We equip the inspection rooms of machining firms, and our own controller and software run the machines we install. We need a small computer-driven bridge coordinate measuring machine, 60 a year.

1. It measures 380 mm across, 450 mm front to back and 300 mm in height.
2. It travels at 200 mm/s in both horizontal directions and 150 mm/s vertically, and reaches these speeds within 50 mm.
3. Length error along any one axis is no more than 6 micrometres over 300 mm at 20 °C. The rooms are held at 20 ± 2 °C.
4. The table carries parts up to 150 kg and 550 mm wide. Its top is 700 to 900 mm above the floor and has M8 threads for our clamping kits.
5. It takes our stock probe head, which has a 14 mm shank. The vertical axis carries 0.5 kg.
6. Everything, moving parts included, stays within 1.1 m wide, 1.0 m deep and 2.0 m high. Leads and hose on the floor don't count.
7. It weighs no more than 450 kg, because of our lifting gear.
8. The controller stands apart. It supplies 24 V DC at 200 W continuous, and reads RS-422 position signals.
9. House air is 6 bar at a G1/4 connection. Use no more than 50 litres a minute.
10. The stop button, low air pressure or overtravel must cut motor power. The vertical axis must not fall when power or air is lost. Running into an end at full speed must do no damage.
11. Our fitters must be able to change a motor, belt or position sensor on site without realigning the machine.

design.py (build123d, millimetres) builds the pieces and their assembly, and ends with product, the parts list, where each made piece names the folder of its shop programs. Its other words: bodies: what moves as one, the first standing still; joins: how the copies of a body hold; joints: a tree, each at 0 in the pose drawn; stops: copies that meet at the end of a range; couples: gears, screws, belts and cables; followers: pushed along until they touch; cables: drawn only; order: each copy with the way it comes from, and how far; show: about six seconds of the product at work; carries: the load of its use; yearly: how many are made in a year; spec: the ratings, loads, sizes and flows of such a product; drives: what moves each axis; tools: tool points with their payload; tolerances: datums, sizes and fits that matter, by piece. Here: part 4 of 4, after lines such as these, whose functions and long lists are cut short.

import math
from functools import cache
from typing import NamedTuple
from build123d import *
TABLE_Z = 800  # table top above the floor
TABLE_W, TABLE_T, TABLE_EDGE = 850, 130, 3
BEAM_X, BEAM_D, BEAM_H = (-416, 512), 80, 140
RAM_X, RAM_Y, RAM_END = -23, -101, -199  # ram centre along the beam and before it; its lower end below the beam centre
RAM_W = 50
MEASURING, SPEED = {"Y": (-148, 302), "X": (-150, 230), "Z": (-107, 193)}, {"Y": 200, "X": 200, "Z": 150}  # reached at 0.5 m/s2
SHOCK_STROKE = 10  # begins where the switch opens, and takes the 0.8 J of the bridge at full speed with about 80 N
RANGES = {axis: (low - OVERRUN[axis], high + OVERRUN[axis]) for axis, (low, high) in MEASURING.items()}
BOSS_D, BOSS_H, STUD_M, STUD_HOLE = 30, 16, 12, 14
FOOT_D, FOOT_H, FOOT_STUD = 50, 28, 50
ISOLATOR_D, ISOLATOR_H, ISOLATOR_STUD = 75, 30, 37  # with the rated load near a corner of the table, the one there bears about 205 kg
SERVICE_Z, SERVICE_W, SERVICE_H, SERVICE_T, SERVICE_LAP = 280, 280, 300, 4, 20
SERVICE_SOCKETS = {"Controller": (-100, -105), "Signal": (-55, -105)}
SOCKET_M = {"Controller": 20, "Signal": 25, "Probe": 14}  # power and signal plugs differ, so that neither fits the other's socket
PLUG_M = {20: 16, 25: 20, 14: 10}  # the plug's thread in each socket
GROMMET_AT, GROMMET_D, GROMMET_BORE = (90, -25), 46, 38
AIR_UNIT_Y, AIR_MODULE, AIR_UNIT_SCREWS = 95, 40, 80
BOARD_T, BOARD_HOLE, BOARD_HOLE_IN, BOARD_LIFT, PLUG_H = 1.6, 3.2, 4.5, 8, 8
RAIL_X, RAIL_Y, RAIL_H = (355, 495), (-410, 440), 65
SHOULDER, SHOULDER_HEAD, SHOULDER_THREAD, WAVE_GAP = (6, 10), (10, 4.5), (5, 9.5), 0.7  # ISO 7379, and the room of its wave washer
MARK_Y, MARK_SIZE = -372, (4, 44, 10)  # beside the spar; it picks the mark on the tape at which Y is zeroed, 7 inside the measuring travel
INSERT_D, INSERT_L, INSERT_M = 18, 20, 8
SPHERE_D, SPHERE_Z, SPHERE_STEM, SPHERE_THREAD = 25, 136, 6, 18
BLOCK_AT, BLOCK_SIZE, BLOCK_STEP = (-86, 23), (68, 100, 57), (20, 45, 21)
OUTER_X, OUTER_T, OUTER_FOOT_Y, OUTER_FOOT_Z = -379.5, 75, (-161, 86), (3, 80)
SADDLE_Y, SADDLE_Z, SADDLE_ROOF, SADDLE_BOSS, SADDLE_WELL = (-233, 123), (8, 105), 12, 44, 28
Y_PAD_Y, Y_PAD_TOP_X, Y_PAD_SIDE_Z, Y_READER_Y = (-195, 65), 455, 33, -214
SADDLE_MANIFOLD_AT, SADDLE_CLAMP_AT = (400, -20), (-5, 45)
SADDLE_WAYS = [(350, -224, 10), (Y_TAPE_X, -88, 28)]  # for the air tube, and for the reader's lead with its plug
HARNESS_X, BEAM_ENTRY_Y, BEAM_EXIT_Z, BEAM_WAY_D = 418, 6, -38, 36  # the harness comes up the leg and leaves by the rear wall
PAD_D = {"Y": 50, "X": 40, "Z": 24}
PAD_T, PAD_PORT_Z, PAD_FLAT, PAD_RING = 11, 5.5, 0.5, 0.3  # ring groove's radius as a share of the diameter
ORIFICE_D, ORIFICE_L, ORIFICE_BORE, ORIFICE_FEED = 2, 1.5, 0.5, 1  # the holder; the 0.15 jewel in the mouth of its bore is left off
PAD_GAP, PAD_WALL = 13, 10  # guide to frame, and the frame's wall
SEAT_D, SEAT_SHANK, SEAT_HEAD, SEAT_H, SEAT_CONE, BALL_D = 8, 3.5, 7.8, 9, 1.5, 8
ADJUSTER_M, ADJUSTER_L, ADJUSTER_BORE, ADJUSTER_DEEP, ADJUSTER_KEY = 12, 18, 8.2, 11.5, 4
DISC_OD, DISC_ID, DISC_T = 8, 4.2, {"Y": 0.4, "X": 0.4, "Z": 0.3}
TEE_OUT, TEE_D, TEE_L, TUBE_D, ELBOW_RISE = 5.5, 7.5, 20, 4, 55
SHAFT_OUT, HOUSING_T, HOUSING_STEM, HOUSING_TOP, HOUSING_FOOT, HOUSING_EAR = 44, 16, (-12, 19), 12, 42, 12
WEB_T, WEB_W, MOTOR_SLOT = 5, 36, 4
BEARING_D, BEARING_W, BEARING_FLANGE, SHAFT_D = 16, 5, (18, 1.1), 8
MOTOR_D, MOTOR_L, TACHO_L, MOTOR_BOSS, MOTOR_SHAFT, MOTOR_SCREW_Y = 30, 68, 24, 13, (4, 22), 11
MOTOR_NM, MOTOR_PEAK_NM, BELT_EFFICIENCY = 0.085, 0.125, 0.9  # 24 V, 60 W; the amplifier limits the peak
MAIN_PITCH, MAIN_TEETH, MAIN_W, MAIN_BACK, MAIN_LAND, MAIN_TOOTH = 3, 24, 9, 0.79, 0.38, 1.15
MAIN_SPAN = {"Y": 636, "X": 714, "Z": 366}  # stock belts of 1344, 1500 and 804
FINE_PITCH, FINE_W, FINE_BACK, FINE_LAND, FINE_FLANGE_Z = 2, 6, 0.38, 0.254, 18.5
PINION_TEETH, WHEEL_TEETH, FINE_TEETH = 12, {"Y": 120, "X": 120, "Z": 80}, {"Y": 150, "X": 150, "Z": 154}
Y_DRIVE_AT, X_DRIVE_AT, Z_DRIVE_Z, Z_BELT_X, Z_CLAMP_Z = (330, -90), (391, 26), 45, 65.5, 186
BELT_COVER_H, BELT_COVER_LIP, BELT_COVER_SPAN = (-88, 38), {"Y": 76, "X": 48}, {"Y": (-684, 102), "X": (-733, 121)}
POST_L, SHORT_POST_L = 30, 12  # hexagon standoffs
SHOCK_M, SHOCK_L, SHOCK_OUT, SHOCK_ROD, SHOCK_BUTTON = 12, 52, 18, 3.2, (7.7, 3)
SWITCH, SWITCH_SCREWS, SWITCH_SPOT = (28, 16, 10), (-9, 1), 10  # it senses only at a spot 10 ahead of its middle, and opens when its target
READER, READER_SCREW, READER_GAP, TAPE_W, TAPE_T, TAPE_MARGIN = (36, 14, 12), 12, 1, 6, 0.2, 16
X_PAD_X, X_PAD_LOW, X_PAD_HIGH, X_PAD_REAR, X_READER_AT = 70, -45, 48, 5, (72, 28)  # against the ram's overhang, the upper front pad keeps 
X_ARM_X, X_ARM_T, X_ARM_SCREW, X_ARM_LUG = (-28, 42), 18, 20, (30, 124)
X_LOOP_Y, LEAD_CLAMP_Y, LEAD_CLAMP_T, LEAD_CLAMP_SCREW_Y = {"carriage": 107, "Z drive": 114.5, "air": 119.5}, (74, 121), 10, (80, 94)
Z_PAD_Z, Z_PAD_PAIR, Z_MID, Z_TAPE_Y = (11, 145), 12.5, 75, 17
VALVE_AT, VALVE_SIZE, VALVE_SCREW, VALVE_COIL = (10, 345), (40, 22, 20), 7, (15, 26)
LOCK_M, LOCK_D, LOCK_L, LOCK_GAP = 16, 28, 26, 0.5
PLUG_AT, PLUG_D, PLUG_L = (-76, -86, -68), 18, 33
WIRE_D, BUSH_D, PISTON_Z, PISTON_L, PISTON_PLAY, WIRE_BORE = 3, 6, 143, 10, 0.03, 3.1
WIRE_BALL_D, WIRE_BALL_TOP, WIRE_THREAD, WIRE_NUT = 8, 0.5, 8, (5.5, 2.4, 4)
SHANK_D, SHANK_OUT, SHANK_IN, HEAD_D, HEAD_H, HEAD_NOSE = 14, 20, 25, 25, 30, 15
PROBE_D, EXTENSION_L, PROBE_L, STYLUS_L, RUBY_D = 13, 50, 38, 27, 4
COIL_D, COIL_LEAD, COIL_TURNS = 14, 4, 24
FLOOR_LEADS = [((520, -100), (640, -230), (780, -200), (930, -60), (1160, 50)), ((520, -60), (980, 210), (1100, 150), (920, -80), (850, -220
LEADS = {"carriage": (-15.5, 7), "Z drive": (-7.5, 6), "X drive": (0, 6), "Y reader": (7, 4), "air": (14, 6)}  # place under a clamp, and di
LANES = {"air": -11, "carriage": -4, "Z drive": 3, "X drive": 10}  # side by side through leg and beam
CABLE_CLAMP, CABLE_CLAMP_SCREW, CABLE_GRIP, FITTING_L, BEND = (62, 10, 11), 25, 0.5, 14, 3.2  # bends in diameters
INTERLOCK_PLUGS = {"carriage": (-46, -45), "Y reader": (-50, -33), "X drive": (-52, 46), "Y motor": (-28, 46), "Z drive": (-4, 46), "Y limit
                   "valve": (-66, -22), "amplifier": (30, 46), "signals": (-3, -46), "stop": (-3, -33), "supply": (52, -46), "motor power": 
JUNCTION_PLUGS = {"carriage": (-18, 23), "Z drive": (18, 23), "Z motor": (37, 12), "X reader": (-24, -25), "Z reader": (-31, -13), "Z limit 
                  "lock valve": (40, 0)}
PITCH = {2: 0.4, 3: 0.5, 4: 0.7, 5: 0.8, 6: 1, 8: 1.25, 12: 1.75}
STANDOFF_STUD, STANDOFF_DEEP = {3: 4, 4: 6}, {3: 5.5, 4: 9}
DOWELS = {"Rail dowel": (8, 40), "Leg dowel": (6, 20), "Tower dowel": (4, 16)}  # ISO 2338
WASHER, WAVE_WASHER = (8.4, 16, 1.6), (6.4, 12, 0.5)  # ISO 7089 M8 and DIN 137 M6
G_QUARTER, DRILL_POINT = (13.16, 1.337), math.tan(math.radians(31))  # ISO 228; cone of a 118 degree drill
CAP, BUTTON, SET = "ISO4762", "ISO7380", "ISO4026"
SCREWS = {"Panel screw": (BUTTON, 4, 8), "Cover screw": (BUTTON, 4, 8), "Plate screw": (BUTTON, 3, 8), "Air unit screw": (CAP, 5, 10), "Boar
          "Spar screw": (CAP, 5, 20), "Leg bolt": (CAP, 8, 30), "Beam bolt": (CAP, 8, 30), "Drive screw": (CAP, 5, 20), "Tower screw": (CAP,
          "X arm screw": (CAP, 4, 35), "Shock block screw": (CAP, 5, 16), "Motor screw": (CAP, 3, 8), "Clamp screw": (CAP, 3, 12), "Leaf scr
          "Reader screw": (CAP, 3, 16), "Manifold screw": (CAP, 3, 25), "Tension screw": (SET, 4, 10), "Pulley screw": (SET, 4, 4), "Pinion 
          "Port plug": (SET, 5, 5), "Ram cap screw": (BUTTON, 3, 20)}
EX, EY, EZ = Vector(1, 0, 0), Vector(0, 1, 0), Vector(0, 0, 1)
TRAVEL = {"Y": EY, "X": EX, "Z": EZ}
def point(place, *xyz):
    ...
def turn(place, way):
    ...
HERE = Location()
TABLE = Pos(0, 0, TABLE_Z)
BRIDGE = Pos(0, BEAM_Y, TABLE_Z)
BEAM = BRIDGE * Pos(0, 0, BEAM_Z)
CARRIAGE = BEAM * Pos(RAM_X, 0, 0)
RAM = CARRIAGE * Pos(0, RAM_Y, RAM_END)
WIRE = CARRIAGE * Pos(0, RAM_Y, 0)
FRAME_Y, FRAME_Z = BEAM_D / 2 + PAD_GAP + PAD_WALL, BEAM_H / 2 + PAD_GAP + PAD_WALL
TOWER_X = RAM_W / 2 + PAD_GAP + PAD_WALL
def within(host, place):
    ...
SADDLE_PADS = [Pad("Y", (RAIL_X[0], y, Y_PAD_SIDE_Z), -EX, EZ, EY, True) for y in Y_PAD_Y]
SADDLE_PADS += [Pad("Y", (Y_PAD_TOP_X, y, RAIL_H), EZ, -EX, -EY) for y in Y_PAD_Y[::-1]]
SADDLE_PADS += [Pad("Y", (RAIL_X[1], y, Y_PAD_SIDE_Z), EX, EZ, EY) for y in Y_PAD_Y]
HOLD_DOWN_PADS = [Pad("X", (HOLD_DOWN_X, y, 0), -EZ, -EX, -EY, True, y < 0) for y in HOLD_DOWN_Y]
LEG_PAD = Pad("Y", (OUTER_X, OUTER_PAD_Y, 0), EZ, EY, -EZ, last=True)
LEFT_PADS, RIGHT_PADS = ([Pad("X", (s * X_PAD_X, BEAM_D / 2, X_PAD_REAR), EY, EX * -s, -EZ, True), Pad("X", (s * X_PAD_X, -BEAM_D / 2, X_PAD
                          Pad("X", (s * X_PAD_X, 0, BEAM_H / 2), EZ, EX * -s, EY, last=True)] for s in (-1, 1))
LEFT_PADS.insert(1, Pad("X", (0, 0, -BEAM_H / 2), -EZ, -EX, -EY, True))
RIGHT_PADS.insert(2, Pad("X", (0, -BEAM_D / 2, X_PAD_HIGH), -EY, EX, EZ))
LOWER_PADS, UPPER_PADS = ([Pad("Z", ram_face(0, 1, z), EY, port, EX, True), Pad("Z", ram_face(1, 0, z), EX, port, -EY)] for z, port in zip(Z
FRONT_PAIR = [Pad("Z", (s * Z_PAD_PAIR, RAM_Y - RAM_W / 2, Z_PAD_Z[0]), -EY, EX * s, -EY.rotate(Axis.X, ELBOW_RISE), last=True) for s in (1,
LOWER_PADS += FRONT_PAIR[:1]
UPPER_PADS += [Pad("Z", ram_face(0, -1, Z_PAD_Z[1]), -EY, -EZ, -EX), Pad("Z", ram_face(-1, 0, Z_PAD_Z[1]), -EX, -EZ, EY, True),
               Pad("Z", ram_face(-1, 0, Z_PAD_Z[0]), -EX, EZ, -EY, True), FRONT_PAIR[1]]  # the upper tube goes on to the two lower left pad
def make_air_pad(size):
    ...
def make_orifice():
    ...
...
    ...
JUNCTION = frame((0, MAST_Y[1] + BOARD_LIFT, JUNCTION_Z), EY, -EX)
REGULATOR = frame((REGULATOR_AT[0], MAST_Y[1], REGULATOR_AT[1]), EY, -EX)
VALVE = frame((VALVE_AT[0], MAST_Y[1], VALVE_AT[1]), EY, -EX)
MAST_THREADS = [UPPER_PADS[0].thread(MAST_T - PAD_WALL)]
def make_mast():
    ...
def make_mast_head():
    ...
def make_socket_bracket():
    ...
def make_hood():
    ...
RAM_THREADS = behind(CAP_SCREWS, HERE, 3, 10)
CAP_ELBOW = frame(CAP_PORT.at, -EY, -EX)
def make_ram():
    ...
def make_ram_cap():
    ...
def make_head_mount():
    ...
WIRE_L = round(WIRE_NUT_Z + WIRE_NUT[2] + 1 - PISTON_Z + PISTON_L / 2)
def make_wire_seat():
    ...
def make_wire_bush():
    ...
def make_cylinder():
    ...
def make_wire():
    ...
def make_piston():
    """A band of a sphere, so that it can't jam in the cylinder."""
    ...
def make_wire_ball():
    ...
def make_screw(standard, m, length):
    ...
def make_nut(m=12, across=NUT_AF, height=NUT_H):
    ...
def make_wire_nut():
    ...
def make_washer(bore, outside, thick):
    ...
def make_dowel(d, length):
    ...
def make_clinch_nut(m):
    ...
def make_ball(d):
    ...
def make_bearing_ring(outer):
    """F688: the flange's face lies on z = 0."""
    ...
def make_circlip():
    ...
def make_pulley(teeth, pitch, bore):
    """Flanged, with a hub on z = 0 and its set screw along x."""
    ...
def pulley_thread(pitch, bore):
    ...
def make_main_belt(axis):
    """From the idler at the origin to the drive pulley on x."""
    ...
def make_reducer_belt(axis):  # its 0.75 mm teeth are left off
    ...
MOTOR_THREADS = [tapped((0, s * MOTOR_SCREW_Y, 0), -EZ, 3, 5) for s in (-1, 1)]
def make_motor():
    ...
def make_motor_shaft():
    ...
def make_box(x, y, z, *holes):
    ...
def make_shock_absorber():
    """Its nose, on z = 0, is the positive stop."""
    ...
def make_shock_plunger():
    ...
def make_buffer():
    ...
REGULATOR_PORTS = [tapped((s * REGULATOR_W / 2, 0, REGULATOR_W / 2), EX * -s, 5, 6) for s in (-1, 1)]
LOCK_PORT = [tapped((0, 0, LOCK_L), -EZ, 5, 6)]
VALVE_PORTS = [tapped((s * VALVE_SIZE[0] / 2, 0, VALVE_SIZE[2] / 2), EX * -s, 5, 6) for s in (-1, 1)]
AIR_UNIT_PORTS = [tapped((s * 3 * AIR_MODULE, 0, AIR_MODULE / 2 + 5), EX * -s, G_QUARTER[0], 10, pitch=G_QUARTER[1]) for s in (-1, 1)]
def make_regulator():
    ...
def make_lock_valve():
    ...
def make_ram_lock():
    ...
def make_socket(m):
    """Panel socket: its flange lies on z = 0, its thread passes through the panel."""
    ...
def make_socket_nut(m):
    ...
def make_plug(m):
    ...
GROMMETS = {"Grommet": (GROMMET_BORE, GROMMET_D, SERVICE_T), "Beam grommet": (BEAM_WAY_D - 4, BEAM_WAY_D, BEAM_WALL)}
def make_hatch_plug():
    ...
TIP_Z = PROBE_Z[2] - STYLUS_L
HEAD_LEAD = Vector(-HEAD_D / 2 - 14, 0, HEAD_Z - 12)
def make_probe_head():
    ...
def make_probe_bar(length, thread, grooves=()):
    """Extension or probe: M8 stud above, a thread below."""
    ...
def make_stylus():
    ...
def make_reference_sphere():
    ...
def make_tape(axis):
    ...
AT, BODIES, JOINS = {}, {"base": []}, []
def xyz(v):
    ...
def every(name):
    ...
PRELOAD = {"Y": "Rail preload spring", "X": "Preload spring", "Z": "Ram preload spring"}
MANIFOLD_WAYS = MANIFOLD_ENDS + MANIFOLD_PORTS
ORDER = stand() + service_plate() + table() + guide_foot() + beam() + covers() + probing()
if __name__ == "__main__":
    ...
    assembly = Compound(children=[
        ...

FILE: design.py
        *[at * make_washer(*WASHER) for at in AT["Washer"]],  # Washer
        *[at * make_dowel(*DOWELS["Rail dowel"]) for at in AT["Rail dowel"]],  # Rail dowel
        *[at * make_dowel(*DOWELS["Leg dowel"]) for at in AT["Leg dowel"]],  # Leg dowel
        *[at * make_dowel(*DOWELS["Tower dowel"]) for at in AT["Tower dowel"]],  # Tower dowel
        *[at * make_box(*MARK_SIZE) for at in AT["Reference magnet"]],  # Reference magnet
        *[at * make_tape("Y") for at in AT["Y scale tape"]],  # Y scale tape
        *[at * make_tape("X") for at in AT["X scale tape"]],  # X scale tape
        *[at * make_tape("Z") for at in AT["Z scale tape"]],  # Z scale tape
        *[at * make_box(*READER, *READER_THREADS) for at in AT["Scale reader"]],  # Scale reader
        *[at * make_reader_shim() for at in AT["Reader shim"]],  # Reader shim
        *[at * make_box(*SWITCH, *SWITCH_HOLES) for at in AT["Limit switch"]],  # Limit switch
        *[at * make_shock_block() for at in AT["Shock block"]],  # Shock block
        *[at * make_shock_absorber() for at in AT["Shock absorber"]],  # Shock absorber
        *[at * make_shock_plunger() for at in AT["Shock plunger"]],  # Shock plunger
        *[at * make_buffer() for at in AT["Buffer"]],  # Buffer
        *[at * make_drive_housing() for at in AT["Drive housing"]],  # Drive housing
        *[at * make_drive_housing("Z") for at in AT["Z drive housing"]],  # Z drive housing
        *[at * make_idler_block() for at in AT["Idler block"]],  # Idler block
        *[at * make_bearing_ring(True) for at in AT["Bearing outer ring"]],  # Bearing outer ring
        *[at * make_bearing_ring(False) for at in AT["Bearing inner ring"]],  # Bearing inner ring
        *[at * make_shaft(True) for at in AT["Drive shaft"]],  # Drive shaft
        *[at * make_shaft(False) for at in AT["Idler shaft"]],  # Idler shaft
        *[at * make_circlip() for at in AT["Circlip"]],  # Circlip
        *[at * make_motor() for at in AT["Motor"]],  # Motor
        *[at * make_motor_shaft() for at in AT["Motor shaft"]],  # Motor shaft
        *[at * make_pulley(MAIN_TEETH, MAIN_PITCH, SHAFT_D) for at in AT["Main pulley"]],  # Main pulley
        *[at * make_pulley(PINION_TEETH, FINE_PITCH, MOTOR_SHAFT[0]) for at in AT["Pinion"]],  # Pinion
        *[at * make_pulley(WHEEL_TEETH["X"], FINE_PITCH, SHAFT_D) for at in AT["Reducer wheel"]],  # Reducer wheel
        *[at * make_pulley(WHEEL_TEETH["Z"], FINE_PITCH, SHAFT_D) for at in AT["Z reducer wheel"]],  # Z reducer wheel
        *[at * make_reducer_belt("X") for at in AT["Reducer belt"]],  # Reducer belt
        *[at * make_reducer_belt("Z") for at in AT["Z reducer belt"]],  # Z reducer belt
        *[at * make_main_belt("Y") for at in AT["Y belt"]],  # Y belt
        *[at * make_main_belt("X") for at in AT["X belt"]],  # X belt
        *[at * make_main_belt("Z") for at in AT["Z belt"]],  # Z belt
        *[at * make_coupling_leaf() for at in AT["Coupling leaf"]],  # Coupling leaf
        *[at * make_ram_leaf() for at in AT["Ram leaf"]],  # Ram leaf
        *[at * make_clamp_pad() for at in AT["Clamp pad"]],  # Clamp pad
        *[at * make_clamp_jaw() for at in AT["Clamp jaw"]],  # Clamp jaw
        *[at * make_belt_cover("Y") for at in AT["Y belt cover"]],  # Y belt cover
        *[at * make_belt_cover("X") for at in AT["X belt cover"]],  # X belt cover
        *[at * make_air_pad("Y") for at in AT["Y air pad"]],  # Y air pad
        *[at * make_air_pad("X") for at in AT["X air pad"]],  # X air pad
        *[at * make_air_pad("Z") for at in AT["Z air pad"]],  # Z air pad
        *[at * make_ball_seat() for at in AT["Ball seat"]],  # Ball seat
        *[at * make_keeper_ring() for at in AT["Keeper ring"]],  # Keeper ring
        *[at * make_ball(BALL_D) for at in AT["Pivot ball"]],  # Pivot ball
        *[at * make_orifice() for at in AT["Orifice"]],  # Orifice
        *[at * make_disc_stack("Y") for at in AT["Rail preload spring"]],  # Rail preload spring
        *[at * make_disc_stack("X") for at in AT["Preload spring"]],  # Preload spring
        *[at * make_disc_stack("Z") for at in AT["Ram preload spring"]],  # Ram preload spring
        *[at * make_adjuster() for at in AT["Adjuster"]],  # Adjuster
        *[at * make_nut() for at in AT["Lock nut"]],  # Lock nut
        *[at * make_pad_fitting() for at in AT["Pad tee"]],  # Pad tee
        *[at * make_pad_fitting(True) for at in AT["Pad elbow"]],  # Pad elbow
        *[at * make_manifold() for at in AT["Manifold"]],  # Manifold
        *[at * make_saddle() for at in AT["Saddle"]],  # Saddle
        *[at * make_guide_leg() for at in AT["Guide leg"]],  # Guide leg
        *[at * make_outer_leg() for at in AT["Outer leg"]],  # Outer leg
        *[at * make_hatch_plug() for at in AT["Hatch plug"]],  # Hatch plug
        *[at * make_y_drive_arm() for at in AT["Y drive arm"]],  # Y drive arm
        *[at * make_hold_down_bracket() for at in AT["Hold-down bracket"]],  # Hold-down bracket
        *[at * make_foot_cover("inner") for at in AT["Inner foot cover"]],  # Inner foot cover
        *[at * make_foot_cover("outer") for at in AT["Outer foot cover"]],  # Outer foot cover
        *[at * make_clinch_nut(3) for at in AT["Cover nut"]],  # Cover nut
        *[at * make_foot_end_plate() for at in AT["Foot end plate"]],  # Foot end plate
        *[at * make_beam() for at in AT["Beam"]],  # Beam
        *[at * make_beam_end_cover("outer") for at in AT["Outer end cover"]],  # Outer end cover
        *[at * make_beam_end_cover("guide") for at in AT["Guide end cover"]],  # Guide end cover
        *[at * make_carriage_frame() for at in AT["Carriage frame"]],  # Carriage frame
        *[at * make_x_drive_arm() for at in AT["X drive arm"]],  # X drive arm
        *[at * make_ram_tower() for at in AT["Ram tower"]],  # Ram tower
        *[at * make_mast() for at in AT["Mast"]],  # Mast
        *[at * make_mast_head() for at in AT["Mast head"]],  # Mast head
        *[at * make_ram_lock() for at in AT["Ram lock"]],  # Ram lock
        *[at * make_lock_valve() for at in AT["Lock valve"]],  # Lock valve
        *[at * make_regulator() for at in AT["Balance regulator"]],  # Balance regulator
        *[at * make_socket_bracket() for at in AT["Socket bracket"]],  # Socket bracket
        *[at * make_socket(SOCKET_M["Probe"]) for at in AT["Probe socket"]],  # Probe socket
        *[at * make_socket_nut(SOCKET_M["Probe"]) for at in AT["Probe socket nut"]],  # Probe socket nut
        *[at * make_plug(SOCKET_M["Probe"]) for at in AT["Probe plug"]],  # Probe plug
        *[at * make_hood() for at in AT["Hood"]],  # Hood
        *[at * make_ram() for at in AT["Ram"]],  # Ram
        *[at * make_ram_cap() for at in AT["Ram cap"]],  # Ram cap
        *[at * make_wire_bush() for at in AT["Wire bush"]],  # Wire bush
        *[at * make_cylinder() for at in AT["Cylinder"]],  # Cylinder
        *[at * make_wire() for at in AT["Piston wire"]],  # Piston wire
        *[at * make_piston() for at in AT["Piston"]],  # Piston
        *[at * make_wire_ball() for at in AT["Wire ball"]],  # Wire ball
        *[at * make_wire_seat() for at in AT["Wire seat"]],  # Wire seat
        *[at * make_wire_nut() for at in AT["Wire nut"]],  # Wire nut
        *[at * make_head_mount() for at in AT["Head mount"]],  # Head mount
        *[at * make_probe_head() for at in AT["Probe head"]],  # Probe head
        *[at * make_probe_bar(HEAD_NOSE, 8) for at in AT["Head nose"]],  # Head nose
        *[at * make_probe_bar(EXTENSION_L, 8) for at in AT["Probe extension"]],  # Probe extension
        *[at * make_probe_bar(PROBE_L, 2, (8, 28)) for at in AT["Touch probe"]],  # Touch probe
        *[at * make_stylus() for at in AT["Stylus"]],  # Stylus
        *[at * make_ball(RUBY_D) for at in AT["Ruby"]],  # Ruby
        *[at * make_sphere_foot() for at in AT["Sphere foot"]],  # Sphere foot
        *[at * make_sphere_post() for at in AT["Sphere post"]],  # Sphere post
        *[at * make_reference_sphere() for at in AT["Reference sphere"]],  # Reference sphere
        *[at * make_test_block() for at in AT["Test block"]],  # Test block
        *[at * make_screw(*SCREWS["Panel screw"]) for at in AT["Panel screw"]],  # Panel screw
        *[at * make_screw(*SCREWS["Cover screw"]) for at in AT["Cover screw"]],  # Cover screw
        *[at * make_screw(*SCREWS["Plate screw"]) for at in AT["Plate screw"]],  # Plate screw
        *[at * make_screw(*SCREWS["Air unit screw"]) for at in AT["Air unit screw"]],  # Air unit screw
        *[at * make_screw(*SCREWS["Board screw"]) for at in AT["Board screw"]],  # Board screw
        *[at * make_screw(*SCREWS["Rail bolt"]) for at in AT["Rail bolt"]],  # Rail bolt
        *[at * make_screw(*SCREWS["Spar screw"]) for at in AT["Spar screw"]],  # Spar screw
        *[at * make_screw(*SCREWS["Leg bolt"]) for at in AT["Leg bolt"]],  # Leg bolt
        *[at * make_screw(*SCREWS["Beam bolt"]) for at in AT["Beam bolt"]],  # Beam bolt
        *[at * make_screw(*SCREWS["Drive screw"]) for at in AT["Drive screw"]],  # Drive screw
        *[at * make_screw(*SCREWS["Tower screw"]) for at in AT["Tower screw"]],  # Tower screw
        *[at * make_screw(*SCREWS["Arm screw"]) for at in AT["Arm screw"]],  # Arm screw
        *[at * make_screw(*SCREWS["X arm screw"]) for at in AT["X arm screw"]],  # X arm screw
        *[at * make_screw(*SCREWS["Shock block screw"]) for at in AT["Shock block screw"]],  # Shock block screw
        *[at * make_screw(*SCREWS["Motor screw"]) for at in AT["Motor screw"]],  # Motor screw
        *[at * make_screw(*SCREWS["Clamp screw"]) for at in AT["Clamp screw"]],  # Clamp screw
        *[at * make_screw(*SCREWS["Leaf screw"]) for at in AT["Leaf screw"]],  # Leaf screw
        *[at * make_screw(*SCREWS["Switch screw"]) for at in AT["Switch screw"]],  # Switch screw
        *[at * make_screw(*SCREWS["Reader screw"]) for at in AT["Reader screw"]],  # Reader screw
        *[at * make_screw(*SCREWS["Manifold screw"]) for at in AT["Manifold screw"]],  # Manifold screw
        *[at * make_screw(*SCREWS["Tension screw"]) for at in AT["Tension screw"]],  # Tension screw
        *[at * make_screw(*SCREWS["Pulley screw"]) for at in AT["Pulley screw"]],  # Pulley screw
        *[at * make_screw(*SCREWS["Pinion screw"]) for at in AT["Pinion screw"]],  # Pinion screw
        *[at * make_screw(*SCREWS["Head screw"]) for at in AT["Head screw"]],  # Head screw
        *[at * make_screw(*SCREWS["Port plug"]) for at in AT["Port plug"]],  # Port plug
        *[at * make_screw(*SCREWS["Ram cap screw"]) for at in AT["Ram cap screw"]],  # Ram cap screw
    ])


# ================================================================ cables and tubes
# The leads' own small plugs, and the ties that hold leads and tubes along their way, are left off
def cable(d, finish, *runs):
    """A lead through corners, which are rounded. Each run gives a body, a frame, and its corners in that frame."""
    marks = [(body, point(place, Vector(p))) for body, place, *corners in runs for p in corners]
    legs = [b - a for (_, a), (_, b) in zip(marks, marks[1:])]
    wanted = [0, *[BEND * d * math.tan(math.radians(a.get_angle(b)) / 2) for a, b in zip(legs, legs[1:])], 0]
    room = [0.99 * leg.length / max(a + b, 0.99 * leg.length) for leg, a, b in zip(legs, wanted, wanted[1:])]
    through = [(*marks[0], legs[0])]
    for k, (body, at) in enumerate(marks[1:-1]):
        reach, ways = wanted[k + 1] * min(room[k:k + 2]), (legs[k].normalized(), legs[k + 1].normalized())
        through += [(body, at, ways[0] + ways[1])] if reach < 0.2 else [(body, at + way * (s * reach), way) for s, way in zip((-1, 1), ways)]
    return {"d": d, "finish": finish, "through": [[body, xyz(at), xyz(way.normalized())] for body, at, way in through + [(*marks[-1], legs[-1])]]}


def tee(pad, before=0, after=0):
    """Through a pad's fitting, with so much straight tube on either side."""
    return [point(pad.fitting, x, 0, TEE_OUT) for x in (TEE_L / 2 + before, 0 if pad.last else -TEE_L / 2 - after)]


def port(place, hole, out):
    """Out of a push-in fitting, and so far on."""
    return [point(place, hole.at - hole.along * length) for length in (4, FITTING_L + out)]


def field_lead(name, u, v, height):
    """From a plug of the interlock board out through the grommet."""
    x, y, _ = point(INTERLOCK, *INTERLOCK_PLUGS[name], 0)
    return "base", SERVICE, (x, y, -BOARD_LIFT - PLUG_H), (x, y, -height), (GROMMET_AT[0] + u, GROMMET_AT[1] + v, -height), (GROMMET_AT[0] + u, GROMMET_AT[1] + v, SERVICE_T + 36)


def junction_lead(name, *corners, height=28):
    x, y = JUNCTION_PLUGS[name]
    return "carriage", CARRIAGE, *corners, point(JUNCTION, x, y, height), point(JUNCTION, x, y, PLUG_H)


def hanging_loop(name):
    """From the clamp on the service plate, in a loop beside the stand, up through the clamp on the saddle."""
    u, d = LEADS[name]
    return [("base", SERVICE * SERVICE_CLAMP, (u, 18, d / 2), (u, -60, d / 2), (u, -120, 60), (u, -120, 190)),
            ("bridge", BRIDGE * SADDLE_CLAMP, (u, -600, 12), (u, -200, 12), (u, -40, d / 2), (u, 74 + d / 2, d / 2))]


def up_the_leg(x, y=0):
    x, low = HARNESS_X + x, SADDLE_Z[1] + 8 + y / 2
    return (x, 66, low), (x, GUIDE_FEET[1] + y, low), (x, GUIDE_FEET[1] + y, 150), (x, 34 + y, 395), (x, BEAM_ENTRY_Y + y, 428)


def along_the_beam(name):
    """Out of the beam, along the bottom of the belt cover, and in a rolling loop up to the drive arm."""
    x, y, low = HARNESS_X + LANES[name], X_LOOP_Y[name], X_DRIVE_AT[1] + BELT_COVER_H[0] + 7
    high = X_ARM_Z if name == "air" else LEAD_CLAMP.position.Z - LEADS[name][1] / 2
    low += 8 * (name == "air")
    return [("bridge", BEAM, (x, BEAM_ENTRY_Y, BEAM_EXIT_Z), (x, y, BEAM_EXIT_Z), (HARNESS_X - 70, y, low), (HARNESS_X - 120, y, low)),
            ("carriage", CARRIAGE, (-110, y, low), (-110, y, high), (X_ARM_LUG[0], y, high))]


def off_the_arm(name, x):
    """Forward under the belt cover's lip, and up behind the frame."""
    _, y, z = along_the_beam(name)[1][-1]
    return (x - 9, y, z), (x, FRAME_Y + 7, z + 2)


def coiled_lead():
    """Hangs from the plug under the hood and turns up into the probe head."""
    plug, end = point(CARRIAGE, *PLUG_AT) - EZ * PLUG_L, point(RAM, HEAD_LEAD)
    spine = Edge.make_spline([plug + Vector(-11, 0, -70), plug + Vector(-20, -2, -115), end + Vector(-50, 6, -16), end + Vector(-28, 3, -19), end + Vector(-8, 0, -5)])
    through = [["carriage", xyz(plug), xyz(-EZ)], ["carriage", xyz(plug + Vector(-4, 0, -40)), xyz(-EZ)]]
    for k in range(4 * COIL_TURNS + 1):
        share = k / (4 * COIL_TURNS)
        ahead = spine % share
        across = ahead.cross(EY).normalized()
        out, around = (across * math.cos(a) + ahead.cross(across) * math.sin(a) for a in (k * math.pi / 2, (k + 1) * math.pi / 2))
        through.append(["carriage" if share < 0.85 else "ram", xyz(spine @ share + out * (COIL_D / 2)), xyz(around)])
    return {"d": COIL_LEAD, "finish": "black rubber", "through": through + [["ram", xyz(end), xyz(EX)]]}


GREY, BLACK, PALE, AIR = "grey plastic", "black rubber", "#d8d2bc plastic", "#3a78c8 plastic"
GAP_Y, GAP_Z, GAP_RAM = (size / 2 + PAD_PORT_Z for size in (BEAM_D, BEAM_H, RAM_W))  # where tubes turn round the guides' edges
MOTOR_END = {a: DRIVE[a] * MOTOR[a] * Pos(0, 0, HOUSING_T - WEB_T - MOTOR_L - TACHO_L / 2) for a in AXES}
MOTOR_LEAD = MOTOR_D / 2 - 2


def z_ring(z, *corners):
    """In through the tower's left wall, and round so many of the ram's edges."""
    return [(-TOWER_X - 18, Z_TUBE_Y, z), *[(sx * GAP_RAM, RAM_Y + sy * GAP_RAM, z) for sx, sy in corners]]


def front_elbow(pad):
    return tee(pad, (Z_TUBE_Z[0] - Z_PAD_Z[0]) / math.sin(math.radians(ELBOW_RISE)) - TEE_L / 2)


def carriage_tube(way, out, *corners):
    return cable(TUBE_D, AIR, ("carriage", CARRIAGE, *port(CARRIAGE_MANIFOLD, MANIFOLD_WAYS[way], out), *corners))

def air_tubes():
    saddle, left, right, ways, roof = SADDLE_PADS, LEFT_PADS, RIGHT_PADS, MANIFOLD_WAYS, SADDLE_Z[1] + 8
    (inner, _, side), (middle, _, top), (outer, _, _), (under, _, low) = (tee(pad)[0] for pad in (saddle[0], saddle[2], saddle[4], HOLD_DOWN_PADS[0]))
    front, rear, drop, leg = SADDLE_WAYS[0][1], SADDLE_Y[1] - 6, RAM_Y + RAM_W / 2 - 1, OUTER_X + OUTER_TUBE_AT[0]
    return [
        cable(8, PALE, ("base", SERVICE * AIR_UNIT, *port(HERE, AIR_UNIT_PORTS[0], 28), (-165, -120, 130)), ("base", HERE, (450, -130, 4), (700, 60, 4), (1000, 200, 4))),
        cable(6, AIR, ("base", SERVICE, *port(AIR_UNIT, AIR_UNIT_PORTS[1], 20), (154, 0, 40), (GROMMET_AT[0] + 30, -40, 24)), *hanging_loop("air"),
              ("bridge", BRIDGE, (480, 0, roof + 6), *port(SADDLE_MANIFOLD, ways[6], 22)[::-1])),
        cable(6, AIR, ("bridge", BRIDGE, *port(SADDLE_MANIFOLD, ways[1], 12), *up_the_leg(LANES["air"])), *along_the_beam("air"),
              ("carriage", CARRIAGE, *off_the_arm("air", 89), (89, 70, 101), (56, 112, 101), *port(CARRIAGE_MANIFOLD, ways[0], 36)[::-1])),
        cable(TUBE_D, AIR, ("bridge", BRIDGE, *port(SADDLE_MANIFOLD, ways[3], 34), (341, -170, roof + 4), (inner, front, roof + 8), (inner, front, side), (inner, rear, side), (inner + 1, rear, 87.5),
                            (middle - 14, rear, 87.5), (middle, 96, top), (middle, front - 4, top), (outer, front - 4, top), (outer, Y_PAD_Y[0] - 16, side), (outer, 100, side), (outer, 100, low), (under, 100, low),
                            *tee(HOLD_DOWN_PADS[1]))),
        cable(TUBE_D, AIR, ("bridge", BRIDGE, *port(SADDLE_MANIFOLD, ways[7], 16), (359, 40, roof), (HARNESS_X - 20, 50, roof), *up_the_leg(-8, 7)[1:], (HARNESS_X - 8, 13, 490), (OUTER_X, 0, 490), (OUTER_X, 0, 432), (OUTER_X, 28, 410),
                            (leg, 72, 70), (leg, OUTER_TUBE_AT[1], 42), *tee(LEG_PAD))),
        carriage_tube(2, 20, *tee(left[0], 8)[:1], (-X_TUBE_X, GAP_Y, -GAP_Z), *tee(left[1], 8, 8), (-X_TUBE_X, -GAP_Y, -GAP_Z), (-X_TUBE_X, -GAP_Y, GAP_Z), *tee(left[3])),
        carriage_tube(3, 20, *tee(right[0], 8)[:1], (X_TUBE_X, GAP_Y, -GAP_Z), (X_TUBE_X, -GAP_Y, -GAP_Z), tee(right[1], 0, 8)[1], *tee(right[2], 8, GAP_Z - X_PAD_HIGH - TEE_L / 2), *tee(right[3], 8)),
        carriage_tube(6, 22, (-66, -20, 112), (-66, Z_TUBE_Y, 108), *z_ring(Z_TUBE_Z[0], (1, 1)), tee(LOWER_PADS[1])[1], *front_elbow(FRONT_PAIR[0])),
        carriage_tube(4, 34, (-66, -10, Z_TUBE_Z[1]), *z_ring(Z_TUBE_Z[1], (1, 1), (1, -1), (-1, -1)), *[(-GAP_RAM, drop, z) for z in Z_TUBE_Z[::-1]], tee(UPPER_PADS[4])[1], *front_elbow(FRONT_PAIR[1])),
        carriage_tube(5, 16, (41, 22, 136), (68, -30, 176), (68, -38, 230), *port(VALVE, VALVE_PORTS[0], 22)[::-1]),
        cable(TUBE_D, AIR, ("carriage", CARRIAGE, *port(VALVE, VALVE_PORTS[1], 36), (-82, -42, 230), (-98, -62, 130), (-101, -66, Z_MID), *port(LOCK, LOCK_PORT[0], 13)[::-1])),
        carriage_tube(7, 30, (55, 10, 140), (60, -24, 180), *port(REGULATOR, REGULATOR_PORTS[0], 18)[::-1]),
        cable(TUBE_D, AIR, ("carriage", CARRIAGE, *port(REGULATOR, REGULATOR_PORTS[1], 72), (-92, -114, 262), (-92, -114, 125), (-68, -130, 125)),  # hangs in a loop beside the tower, before the ram lock
              ("ram", RAM, *[point(CAP_ELBOW, x, 0, TEE_OUT) for x in (65, 0)]))]


def leads():
    under, side = TABLE_Z - TABLE_T - 14, TABLE_W / 2 + 6
    found = [coiled_lead()]
    for (u, v), plugs, floor in zip(SERVICE_SOCKETS.values(), (("supply", "motor power", "amplifier"), ("signals", "stop")), FLOOR_LEADS):
        found.append(cable(9, PALE, ("base", SERVICE, (u, v, SERVICE_T + PLUG_L), (u, v, 120)), ("base", HERE, *[(*p, 4.5) for p in floor])))
        for name in plugs:
            x, y, _ = point(INTERLOCK, *INTERLOCK_PLUGS[name], 0)
            found.append(cable(6, GREY, ("base", SERVICE, (u, v, -12), (u, v, -60), (x, y, -60), (x, y, -BOARD_LIFT - PLUG_H))))
    for name, x, u, top in (("valve", 1.5, -6, 48), ("pressure", 2.5, 2, 44)):
        x, y, w = x * AIR_MODULE, AIR_UNIT_Y + top, SERVICE_T + AIR_MODULE / 2 + 5
        found.append(cable(4, BLACK, field_lead(name, u, 14, 45), ("base", SERVICE, (x, 60, w + 40), (x, y + 30, w + 40), (x, y + 30, w), (x, y, w))))
    found.append(cable(6, GREY, field_lead("Y motor", 11, 7, 50), ("base", HERE, (320, 150, 300), (320, 150, 500), (side, 340, under - 50), (side, 405, under - 30), (side, 405, 700)),
                       ("base", MOTOR_END["Y"], (0, -38, 0), (0, -MOTOR_LEAD, 0))))
    for k, (switch, y) in enumerate(zip(Y_SWITCHES, (-125, 158))):
        end = point(TABLE * switch, -4, 0, 4) - EZ * (SWITCH[1] / 2)
        found.append(cable(3, BLACK, field_lead(f"Y limit {k + 1}", -14, 3 + 4 * k, 40), ("base", HERE, (340, y, 290), (340, y, 560), (end.X, end.Y, under - 10), end)))
    (left, right), cover = ([point(switch, -SWITCH[0] / 2 - run, 0, 6) for run in (0, 12)] for switch in X_SWITCHES), X_DRIVE_AT[1] + BELT_COVER_H[0] + 4
    for corners in ((*left, (left[1].X, 72, 54), (-276, 101, 54), (-274, 101, cover), (420, 94, cover)), (*right, (right[1].X, 52, 0), (420, 76, -22))):
        found.append(cable(3, BLACK, ("bridge", BEAM, *corners), ("bridge", MOTOR_END["X"], (-26, 0, 0), (-MOTOR_LEAD, 0, 0))))
    over = SADDLE_Z[1] + 18
    found.append(cable(4, BLACK, field_lead("Y reader", 8, -10, 45), *hanging_loop("Y reader"),
                       ("bridge", BRIDGE, (490, 2, over + 7), (440, -70, over + 7), (SADDLE_WAYS[1][0], SADDLE_WAYS[1][1] + 6, over), (*SADDLE_WAYS[1][:2], 87), point(Y_READER, READER[0] / 2, 0, 6))))
    x = HARNESS_X + LANES["X drive"]
    found.append(cable(6, GREY, field_lead("X drive", 2, -2, 55), *hanging_loop("X drive"), ("bridge", BRIDGE, (x + 4, -5, over), *up_the_leg(LANES["X drive"])),
                       ("bridge", BEAM, (x, BEAM_ENTRY_Y, BEAM_EXIT_Z), (x, 56, BEAM_EXIT_Z)), ("bridge", MOTOR_END["X"], (-10, -8, 0))))
    for name, u, v, x, via in (("carriage", -10, -9, 68, (22, 24, 182)), ("Z drive", -6, -1, 79, (0, 20, 172))):
        y, d = LEADS[name]
        found.append(cable(d, GREY, field_lead(name, u, v, 62), *hanging_loop(name), ("bridge", BRIDGE, (HARNESS_X + LANES[name] + 4, SADDLE_CLAMP_AT[0] + y, over + 3), *up_the_leg(LANES[name])),
                           *along_the_beam(name), junction_lead(name, *off_the_arm(name, x), (x, 70, 140), via, height=36)))
    coil = [point(VALVE, 0, VALVE_SIZE[1] / 2 + VALVE_COIL[1] + run, 6) for run in (0, 12)]
    return found + [
        cable(5, GREY, junction_lead("Z motor", point(within(CARRIAGE, MOTOR_END["Z"]), 0, 0, 0) + Vector(0, 7, 11), (6, -6, 145), (-37, 4, 176))),
        cable(4, BLACK, junction_lead("X reader", point(X_READER, READER[0] / 2, 0, 6), (106, X_READER_AT[1], -77), (106, -47, -77), (106, -47, 140), (70, -12, 160))),
        cable(4, BLACK, junction_lead("Z reader", point(Z_READER, -READER[0] / 2, 0, 6), (TOWER_X - 16, RAM_Y + Z_TAPE_Y, -26), (58, -68, -26), (53, -68, 60), (53, -68, 140), (64, -68, 165), (66, -12, 184))),
        cable(3, BLACK, junction_lead("Z limit 1", point(Z_SWITCHES[0], -8, SWITCH[1] / -2, 5), (-58, -68, 178), (-58, -15, 165))),
        cable(3, BLACK, junction_lead("Z limit 2", point(Z_SWITCHES[1], -8, SWITCH[1] / 2, 5), (-40, -68, 456), (-44, -56, 400), (-56, -50, 290), (-62, -22, 200), (-56, -10, 172))),
        cable(3, BLACK, junction_lead("lock valve", *coil, (-30, -42, 394), (-46, -44, 320), (-50, -22, 240), height=22)),
        cable(3, BLACK, junction_lead("probe", Vector(PLUG_AT) + EZ * 14, Vector(PLUG_AT) + EZ * 34, (-78, -68, -10), (-78, -68, 150), (-70, -12, 185)))]


# ================================================================ product
def female(holes):
    return [{"male": False, "d": h.d, "pitch": h.pitch, "from": xyz(h.at + h.along * h.sink[1]), "to": xyz(h.at + h.along * h.depth)} for h in holes if h.pitch]


def thread(male, d, pitch, start, end):
    return [{"male": male, "d": d, "pitch": pitch, "from": [0, 0, start], "to": [0, 0, end]}]


def made(material, finish, **more):
    return {"material": material, "finish": finish, **more}


def bought(name, material, finish, grams, **more):
    return {"bought": name, "material": material, "finish": finish, "grams": grams, **more}


ALUMINIUM, SHEET, CASTING, STEEL, STEEL_SHEET, STAINLESS = "aluminium 6061-T6", "aluminium 5052-H32", "aluminium A356", "mild steel S235", "steel DC01", "stainless steel 303"
LIGHT, BLUE, DARK, WHITE, ANODISED, NICKEL = "#c4c6c8 paint", "#3c4a60 paint", "#3a3c40 paint", "#f0ecec paint", "aluminium", "nickel"
MADE = {
    "Stand deck": made(STEEL, DARK), "Stand post": made(STEEL, DARK), "Long brace": made(STEEL, DARK), "Short brace": made(STEEL, DARK), "Frame boss": made(STEEL, DARK),
    "Front panel": made(STEEL_SHEET, LIGHT), "Side panel": made(STEEL_SHEET, LIGHT), "Service panel": made(STEEL_SHEET, LIGHT), "Front band": made(STEEL_SHEET, BLUE), "Side band": made(STEEL_SHEET, BLUE),
    "Service plate": made(SHEET, LIGHT), "Interlock board": made("FR4", "green plastic"), "Junction board": made("FR4", "green plastic"), "Cable clamp": made("PA12", "black plastic"),
    "Table insert": made(STAINLESS, "stainless steel", threads=thread(False, INSERT_M, PITCH[INSERT_M], 0, -INSERT_L)), "Scale spar": made(STEEL, "zinc steel"),
    "Sphere foot": made(STAINLESS, "stainless steel"),
    "Sphere post": made("steel C45", "blackened steel", threads=thread(True, INSERT_M, PITCH[INSERT_M], -SPHERE_STUD, SPHERE_THREAD - SPHERE_STUD)),
    "Saddle": made(CASTING, ANODISED, threads=female(SADDLE_THREADS)), "Guide leg": made(CASTING, LIGHT), "Outer leg": made(CASTING, LIGHT, threads=female(OUTER_HOLES)),
    "Inner foot cover": made(SHEET, LIGHT), "Outer foot cover": made(SHEET, LIGHT), "Foot end plate": made(SHEET, LIGHT), "Outer end cover": made(SHEET, WHITE), "Guide end cover": made(SHEET, WHITE),
    "Y belt cover": made(SHEET, DARK), "X belt cover": made(SHEET, WHITE), "Y drive arm": made(ALUMINIUM, ANODISED), "X drive arm": made(ALUMINIUM, ANODISED), "Manifold": made(ALUMINIUM, ANODISED),
    **{f"{size} air pad": made(ALUMINIUM, ANODISED) for size in PAD_D}, "Ball seat": made("tool steel O1", "steel"),
    "Adjuster": made("tool steel O1", "blackened steel", threads=thread(True, ADJUSTER_M, 1, 0, ADJUSTER_L)),
    "Drive housing": made(ALUMINIUM, ANODISED), "Z drive housing": made(ALUMINIUM, ANODISED), "Idler block": made(ALUMINIUM, ANODISED),
    "Drive shaft": made(STAINLESS, "stainless steel"), "Idler shaft": made(STAINLESS, "stainless steel"), "Clamp pad": made(ALUMINIUM, ANODISED), "Clamp jaw": made(ALUMINIUM, ANODISED),
    "Coupling leaf": made("stainless spring steel 301", "stainless steel"), "Ram leaf": made("stainless spring steel 301", "stainless steel"),
    "Carriage frame": made(CASTING, DARK, threads=female(FRAME_THREADS)), "Ram tower": made(ALUMINIUM, ANODISED, threads=female(TOWER_THREADS)), "Mast": made(ALUMINIUM, ANODISED, threads=female(MAST_THREADS)),
    "Mast head": made(ALUMINIUM, ANODISED), "Socket bracket": made(SHEET, DARK), "Hood": made("PA6", LIGHT), "Ram cap": made(ALUMINIUM, ANODISED), "Head mount": made(ALUMINIUM, "#7d6a55 paint"),
    "Cylinder": made("stainless steel 304", "stainless steel"), "Piston": made("phosphor bronze", "bronze"), "Piston wire": made("stainless steel 304", "stainless steel", threads=thread(True, WIRE_D, PITCH[WIRE_D], WIRE_L - WIRE_THREAD, WIRE_L)),
    "Wire ball": made("phosphor bronze", "bronze"), "Wire bush": made("phosphor bronze", "bronze"), "Wire seat": made("acetal (POM)", "white plastic"),
    "Hold-down bracket": made(ALUMINIUM, ANODISED, threads=female(HOLD_DOWN_THREAD)), "Shock block": made(ALUMINIUM, ANODISED), "Reader shim": made("stainless steel 304", "stainless steel"),
    "Lead clamp": made("PA12", "black plastic")}
MOTOR_NAME, HEAD_NAME, STYLUS_NAME = "brushed DC servo motor 30 mm 24 V 60 W with tachometer", "fixed probe head, 14 mm shank, M8 socket, with lamp", "stylus M2 with 4 mm ruby ball"
M5_STUD = thread(True, 5, PITCH[5], 0, -4)
SHOCK_NAME = "hydraulic shock absorber M12x1, stroke 10, self-compensating for 10 to 50 kg, with return spring"
BOUGHT = {
    "Granite table": bought("granite surface plate 850 x 850 x 130, grade 00, with bonded bushes", "granite", "#6b604c plastic", 253600, threads=female(TABLE_THREADS)),
    "Guide rail": bought("granite parallel 850 x 140 x 65, lapped, with bonded bushes", "granite", "#554a3c plastic", 21300, threads=female(RAIL_THREADS)),
    "Beam": bought("ground alumina box guide 140 x 80, with bonded bushes", "alumina ceramic", "#f4eeee plastic", 11400, threads=female(BEAM_THREADS)),
    "Ram": bought("ground alumina box guide 50 x 50, with bonded bushes", "alumina ceramic", "#eeeaf0 plastic", 1870, threads=female(RAM_THREADS)),
    "Levelling foot": bought("levelling foot M12x50, base 50", "steel", "zinc steel", 84, threads=thread(True, STUD_M, PITCH[STUD_M], FOOT_H, FOOT_H + FOOT_STUD)),
    "Isolator": bought("rubber-metal mount 75 x 30, stud M12x37, 400 kg", "steel", "black rubber", 320, threads=thread(True, STUD_M, PITCH[STUD_M], -ISOLATOR_H, -ISOLATOR_H - ISOLATOR_STUD)),
    "Air unit": bought("air service unit G1/4: shut-off valve, 5 um and 0.01 um filters, regulator with gauge, solenoid valve 24 V 2 W, pressure switch", "aluminium", "#8a8f94 paint", 1300,
                       threads=female(AIR_UNIT_THREADS + AIR_UNIT_PORTS)),
    "Balance regulator": bought("precision relieving regulator M5, 0.1 to 4 bar", "aluminium", "#8a8f94 paint", 140, threads=female(REGULATOR_PORTS)),
    "Ram lock": bought("spring-applied clamping cartridge M16x1, 160 N on a friction lining, released by air at 4 bar", "aluminium", ANODISED, 60, threads=female(LOCK_PORT) + thread(True, LOCK_M, 1, 0, -PAD_WALL)),
    "Lock valve": bought("solenoid valve 3/2, normally closed, M5, 24 V 1 W", "aluminium", "#8a8f94 paint", 55, threads=female(VALVE_PORTS)),
    "Main push-in": bought("push-in fitting M5 for 6 mm tube", "brass", NICKEL, 5, threads=M5_STUD), "Branch push-in": bought("push-in fitting M5 for 4 mm tube", "brass", NICKEL, 4, threads=M5_STUD),
    **{name: bought(f"push-in fitting G1/4 for {tube} mm tube", "brass", NICKEL, 16, threads=thread(True, *G_QUARTER, 0, -8)) for name, tube in (("Inlet push-in", 8), ("Outlet push-in", 6))},
    "Pad tee": bought("miniature push-in tee M3 for 4 mm tube", "brass", NICKEL, 2.5, threads=thread(True, 3, PITCH[3], 0, -3.5)),
    "Pad elbow": bought("miniature push-in elbow M3 for 4 mm tube", "brass", NICKEL, 2, threads=thread(True, 3, PITCH[3], 0, -3.5)),
    **{name: bought(f"disc springs DIN 2093 {'B' if size == 'Z' else 'A'} 8 x 4.2 x {DISC_T[size]}, three in series", "spring steel", "blackened steel", DISC_T[size], flexible=True) for size, name in PRELOAD.items()},
    "Orifice": bought("sapphire orifice 0.15 in a brass holder 2 x 1.5", "brass", "brass", 0.04),
    "Motor": bought(MOTOR_NAME, "steel", "blackened steel", 330, threads=female(MOTOR_THREADS)), "Motor shaft": bought(MOTOR_NAME, "steel", "steel", 4),
    "Main pulley": bought("timing pulley HTD 3M, 24 teeth, for 9 mm belt, bore 8", "aluminium", ANODISED, 14, threads=female([pulley_thread(MAIN_PITCH, SHAFT_D)])),
    "Pinion": bought("timing pulley GT2, 12 teeth, for 6 mm belt, bore 4", "aluminium", ANODISED, 2, threads=female([pulley_thread(FINE_PITCH, MOTOR_SHAFT[0])])),
    **{name: bought(f"timing pulley GT2, {WHEEL_TEETH[a]} teeth, for 6 mm belt, bore 8", "aluminium", ANODISED, grams, threads=female([pulley_thread(FINE_PITCH, SHAFT_D)]))
       for name, a, grams in (("Reducer wheel", "X", 80), ("Z reducer wheel", "Z", 42))},
    **{name: bought(f"timing belt GT2, {FINE_TEETH[a] * FINE_PITCH} x 6", "rubber", "black rubber", 3, flexible=True) for name, a in (("Reducer belt", "X"), ("Z reducer belt", "Z"))},
    **{f"{a} belt": bought(f"timing belt HTD 3M, {2 * span + MAIN_TEETH * MAIN_PITCH} x 9", "rubber", "black rubber", round(span / 22), flexible=True) for a, span in MAIN_SPAN.items()},
    "Bearing outer ring": bought("flanged ball bearing F688ZZ", "steel", "steel", 2.6), "Bearing inner ring": bought("flanged ball bearing F688ZZ", "steel", "steel", 1.6),
    "Circlip": bought("external circlip DIN 471 8x0.8", "spring steel", "blackened steel", 0.2, flexible=True),
    **{f"{a} scale tape": bought(f"self-adhesive tape scale, 20 um pitch, with {'reference marks' if a == 'Y' else 'one reference mark'}, {high - low + TAPE_MARGIN} long", "steel", "gold", 4) for a, (low, high) in RANGES.items()},
    "Scale reader": bought("optical scale reader 0.5 um, RS-422, 5 V 0.6 W", "zinc", "black plastic", 11, threads=female(READER_THREADS)), "Reference magnet": bought("reference mark magnet for the tape scale", "steel", "black plastic", 10),
    "Limit switch": bought("inductive limit switch 28 x 16 x 10, 24 V, PNP, normally closed, 5 mm on all metals", "PBT", "#d8b020 plastic", 8),
    "Shock absorber": bought(SHOCK_NAME, "steel", "blackened steel", 33, threads=thread(True, SHOCK_M, 1, 0, -SHOCK_L)), "Shock plunger": bought(SHOCK_NAME, "steel", "steel", 2),
    "Shoulder screw": bought("shoulder screw ISO 7379 6x10, M5", "steel", "blackened steel", 6, threads=thread(True, 5, PITCH[5], -SHOULDER[1], -SHOULDER[1] - SHOULDER_THREAD[1])),
    **{name: bought(f"rubber grommet {bore} x {hole} x {wall}", "rubber", "black rubber", round(hole / 8)) for name, (bore, hole, wall) in GROMMETS.items()},
    "Hatch plug": bought("blanking plug 44", "LDPE", "#c4c6c8 plastic", 3),
    **{f"{kind} {part}": bought(f"circular {part} M{m}x1, keyed, {poles}", "brass", NICKEL, round(m * m * weight), threads=threads)
       for (kind, m), poles in zip(SOCKET_M.items(), ("19 poles, 13 A on four", "37 poles, screened", "5 poles"))
       for part, weight, threads in (("socket", 0.05, thread(True, m, 1, 0, -14) + thread(False, PLUG_M[m], 1, 2, -6)), ("socket nut", 0.012, thread(False, m, 1, 0, 3)), ("plug", 0.12, thread(True, PLUG_M[m], 1, 2, -6)))},
    **{name: bought(f"hexagon standoff M{m}x{length}, male and female", "brass", NICKEL, round(m * m * length / 60), threads=thread(True, m, PITCH[m], 0, -STANDOFF_STUD[m]) + thread(False, m, PITCH[m], length, length - STANDOFF_DEEP[m]))
       for name, m, length in (("Board standoff", 3, BOARD_LIFT), ("Cover standoff", 4, POST_L), ("Short standoff", 4, SHORT_POST_L))},
    "Probe head": bought(HEAD_NAME, "aluminium", "black plastic", 45), "Head nose": bought(HEAD_NAME, "steel", "stainless steel", 10, threads=thread(False, 8, PITCH[8], -HEAD_NOSE, 6 - HEAD_NOSE)),
    "Probe extension": bought("probe extension M8, 50 long", "aluminium", ANODISED, 24, threads=thread(True, 8, PITCH[8], 0, 5) + thread(False, 8, PITCH[8], -EXTENSION_L, 6 - EXTENSION_L)),
    "Touch probe": bought("touch-trigger probe 13 x 38, M8, five ways", "steel", "stainless steel", 22, threads=thread(True, 8, PITCH[8], 0, 5) + thread(False, 2, PITCH[2], -PROBE_L, 6 - PROBE_L)),
    "Stylus": bought(STYLUS_NAME, "steel", "stainless steel", 0.5, threads=thread(True, 2, PITCH[2], 0, 3)), "Ruby": bought(STYLUS_NAME, "ruby", "#b01030 plastic", 0.1),
    "Test block": bought("stepped steel block, the work to be measured", "steel", "#6e6a68 paint", 2790, prop=True),
    "Reference sphere": bought("reference sphere 25 on an M6 stem", "steel", "chrome", 70, threads=thread(True, SPHERE_STEM, PITCH[SPHERE_STEM], 0, -9))}
STANDARD = {"Pivot ball": "BALL 8", "Lock nut": "ISO4035 M12x1", "Stud nut": "ISO4035 M12", "Panel nut": "CLINCH M4", "Cover nut": "CLINCH M3", "Buffer": "FOOT 10x3",
            "Keeper ring": "ORING 6x1.5", "Washer": "ISO7089 M8", "Wave washer": "DIN137 M6", "Wire nut": "ISO10511 M3", **{name: f"ISO2338 {d}x{length}" for name, (d, length) in DOWELS.items()},
            **{name: f"{standard} M{m}x{length}" for name, (standard, m, length) in SCREWS.items()}}


def spinning(axis, link):
    """Joints and couples of an axis' drive shaft, idler and rotor."""
    n, small, wheel = "YZX".index(axis) + 1, "Z " * (axis == "Z"), 2 if axis == "X" else 1
    places = {"drive shaft": DRIVE[axis], "idler": IDLER[axis], "rotor": DRIVE[axis] * MOTOR[axis]}
    joints = [{"name": f"{axis} {name}", "type": "hinge", "on": link, "moves": f"{axis} {name}", "at": xyz(point(at, 0, 0, HOUSING_T / 2)), "axis": xyz(turn(DRIVE[axis], EZ))} for name, at in places.items()]
    sense = turn(DRIVE[axis], EZ).cross(turn(DRIVE[axis], EY)).dot(TRAVEL[axis])
    main, idler, shaft = f"Main pulley-{2 * n - 1}", f"Main pulley-{2 * n}", f"{axis} drive shaft"
    return joints, [{"follows": shaft, "drive": axis, "ratio": round(sense * math.degrees(1 / MAIN_R), 3), "between": [f"Clamp jaw-{'ZXY'.index(axis) + 1}", main], "belt": f"{axis} belt-1"},
                    {"follows": f"{axis} idler", "drive": shaft, "between": [idler, main], "belt": f"{axis} belt-1"},
                    {"follows": f"{axis} rotor", "drive": shaft, "between": [f"Pinion-{n}", f"{small}reducer wheel-{wheel}".capitalize()], "belt": f"{small}reducer belt-{wheel}".capitalize()}]


def pull(axis, motor_nm):
    return round(motor_nm * WHEEL_TEETH[axis] / PINION_TEETH * BELT_EFFICIENCY / (MAIN_R / 1000))


def touch(x, y, z, seconds):
    """The move that brings the ruby's centre to a place over the table."""
    move = point(TABLE, x, y, z) - TIP
    return {"move": {a: round(move.dot(TRAVEL[a]), 1) for a in AXES}, "seconds": seconds}


SLIDES = {"Y": ("base", "bridge", BRIDGE * Pos(Y_PAD_TOP_X, 0, RAIL_H)), "X": ("bridge", "carriage", CARRIAGE), "Z": ("carriage", "ram", WIRE * Pos(0, 0, Z_MID))}
STOPPED = {"Y": ("Y drive arm-1", "Shock absorber-1", "Shock absorber-2"), "X": ("Carriage frame-1", "Shock absorber-3", "Shock absorber-4"), "Z": ("Ram cap-1", "Buffer-1", "Buffer-2")}
PLUNGERS = [(f"{a} plunger {k}", a, copy, at) for (a, k), copy, at in zip([(a, k) for a in "YX" for k in (1, 2)], every("Shock plunger"), AT["Shock plunger"])]
SPINNING = [spinning(a, SLIDES[a][0]) for a in AXES]
TIP, TIP_R = point(RAM, 0, 0, TIP_Z), RUBY_D / 2 + 0.1

BLOCK_X, BLOCK_REAR, (BALL_X, BALL_Y), BALL_R = BLOCK_AT[0] + BLOCK_SIZE[0] / 2, BLOCK_AT[1] + BLOCK_SIZE[1], INSERTS[0], SPHERE_D / 2 + TIP_R

product = {
    "name": "Bridge coordinate measuring machine",
    "yearly": 60,
    "pieces": {**{name: {"folder": name.lower().replace(" ", "_").replace("-", "_"), **piece} for name, piece in MADE.items()}, **BOUGHT,
               **{name: {"bought": size, **({"finish": "stainless steel"} if size.startswith(BUTTON) else {})} for name, size in STANDARD.items()}},
    "bodies": BODIES,
    "joins": JOINS,
    "joints": [{"name": a, "type": "slide", "on": on, "moves": moves, "at": xyz(at.position), "axis": xyz(TRAVEL[a]), "range": list(RANGES[a])} for a, (on, moves, at) in SLIDES.items()]
    + [joint for joints, _ in SPINNING for joint in joints]
    + [{"name": name, "type": "slide", "on": SLIDES[a][0], "moves": name, "at": xyz(at.position), "axis": xyz(turn(at, EZ)), "range": [-SHOCK_STROKE, 0]} for name, a, _, at in PLUNGERS],
    "followers": [{"joint": name, "between": [copy, STOPPED[a][0]], "toward": 1} for name, a, copy, _ in PLUNGERS],
    "stops": [{"joint": a, "at": end, "between": [slide, stop]} for a, (slide, *stops) in STOPPED.items() for end, stop in zip(RANGES[a], stops)],
    "couples": [couple for _, couples in SPINNING for couple in couples],
    # Z's brake is not on its motor: it is the ram lock, whose spring grips the ram when its valve drops with the motors' power or the air fails, and which stands released here
    "drives": [{"joint": a, "by": [f"Motor-{n + 1}", f"Motor shaft-{n + 1}"], "rated": pull(a, MOTOR_NM), "peak": pull(a, MOTOR_PEAK_NM), "speed": SPEED[a], "brake": a == "Z"} for n, a in enumerate("YZX")],
    "tools": [{"on": "Ruby-1", "at": xyz(TIP), "payload_kg": 0.5}],
    "carries": [{"on": ["Granite table-1"], "newtons": 1500}],
    # Rails, from the controller's cabinet through the two sockets:
    #   24 V, 7.5 A lasting and 11 A peak, power socket -> 10 A fuse and relay K1 of the interlock board -> back to the servo amplifier. 24 V, 0.4 A of it feeds relays, valves and switches through a 1 A fuse.
    #   5 V, 0.5 A, from the converter on the interlock board -> the three scale readers and the junction board.
    # Stop: the button on the joystick box (signal socket) opens both sides of all relay coils; so, on one side, do the pressure switch and the six limit switches. K1 then cuts the amplifier's supply,
    #   and K2 to K4 take each motor off the amplifier and short it through 0.47 ohm, which brakes with the drive's peak force. Power returns only by the reset button, and only if K2 to K4 have dropped.
    # Motors, 2.5 A lasting and 3.7 A peak each, and their tachometers: amplifier channels Y, X, Z -> power socket -> K2 to K4 -> Y motor lead, X drive lead, Z drive lead (0.75 mm2).
    # Readers -> counter inputs Y, X, Z, as screened RS-422 pairs apart from the motors' leads: Y by its own lead; X and Z by the junction board and the carriage's signal lead.
    # Probe: coiled lead -> comparator and line driver on the junction board -> signal lead -> trigger input.
    # Limit switches: Y by their own leads, X by the X drive lead, Z by the Z drive lead; each also reaches the controller, which drives off a limit while its override button is held.
    # Main valve, 24 V 2 W: fed by the interlock board, and open whenever the 24 V is on, so that the slides float until they stand.
    # Lock valve, 24 V 1 W: on the relays' coil supply, by the Z drive lead and the junction board. It vents the ram lock at every stop; the lock holds 64 N, twice what the ram weighs with its load.
    # Air, 4.5 bar: air unit -> saddle manifold -> Y pads, and carriage manifold -> X pads, Z pads, lock valve, and the regulator of the counterbalance (1.35 bar, 1.6 with the rated load).
    "cables": leads() + air_tubes(),
    "order": ORDER,
    # These pairs' dowel holes are reamed with the two pieces aligned and bolted.
    "tolerances": {"together": [["Saddle", "Guide leg"], ["Ram tower", "Carriage frame"], ["Ram tower", "Mast"]]},
    "show": [touch(BLOCK_X, BLOCK_REAR - 25, 115, 1), touch(BLOCK_X, BLOCK_REAR - 25, BLOCK_SIZE[2] + TIP_R, 0.5), touch(BLOCK_X, BLOCK_REAR + 25, BLOCK_SIZE[2] + 15, 0.4),
             touch(BLOCK_X, BLOCK_REAR + TIP_R, BLOCK_SIZE[2] - 12, 0.4), touch(BLOCK_X, BLOCK_REAR + 20, 220, 1.1), touch(BALL_X, BALL_Y, 220, 1.1), touch(BALL_X, BALL_Y, SPHERE_Z + BALL_R, 0.5),
             touch(BALL_X - 35, BALL_Y, SPHERE_Z + BALL_R, 0.3), touch(BALL_X - 35, BALL_Y, SPHERE_Z, 0.2), touch(BALL_X - BALL_R, BALL_Y, SPHERE_Z, 0.3), touch(TIP.X, TIP.Y, TIP.Z - TABLE_Z, 0.9)],
    "spec": {"grams": 380000, "volts": 24, "watts": 200, "mates": [["Table insert-1", "M8"], ["Air unit-1", "G1/4"]],
             "flows": [{"of": "air", "bar": 4.5, "in": xyz(point(BRIDGE * LEG_PAD.fitting, TEE_L / 2 - 1, 0, TEE_OUT)), "bore": ORIFICE_BORE,
                        "out": xyz(point(BRIDGE, Vector(LEG_PAD.at) + LEG_PAD.lift))}]}}
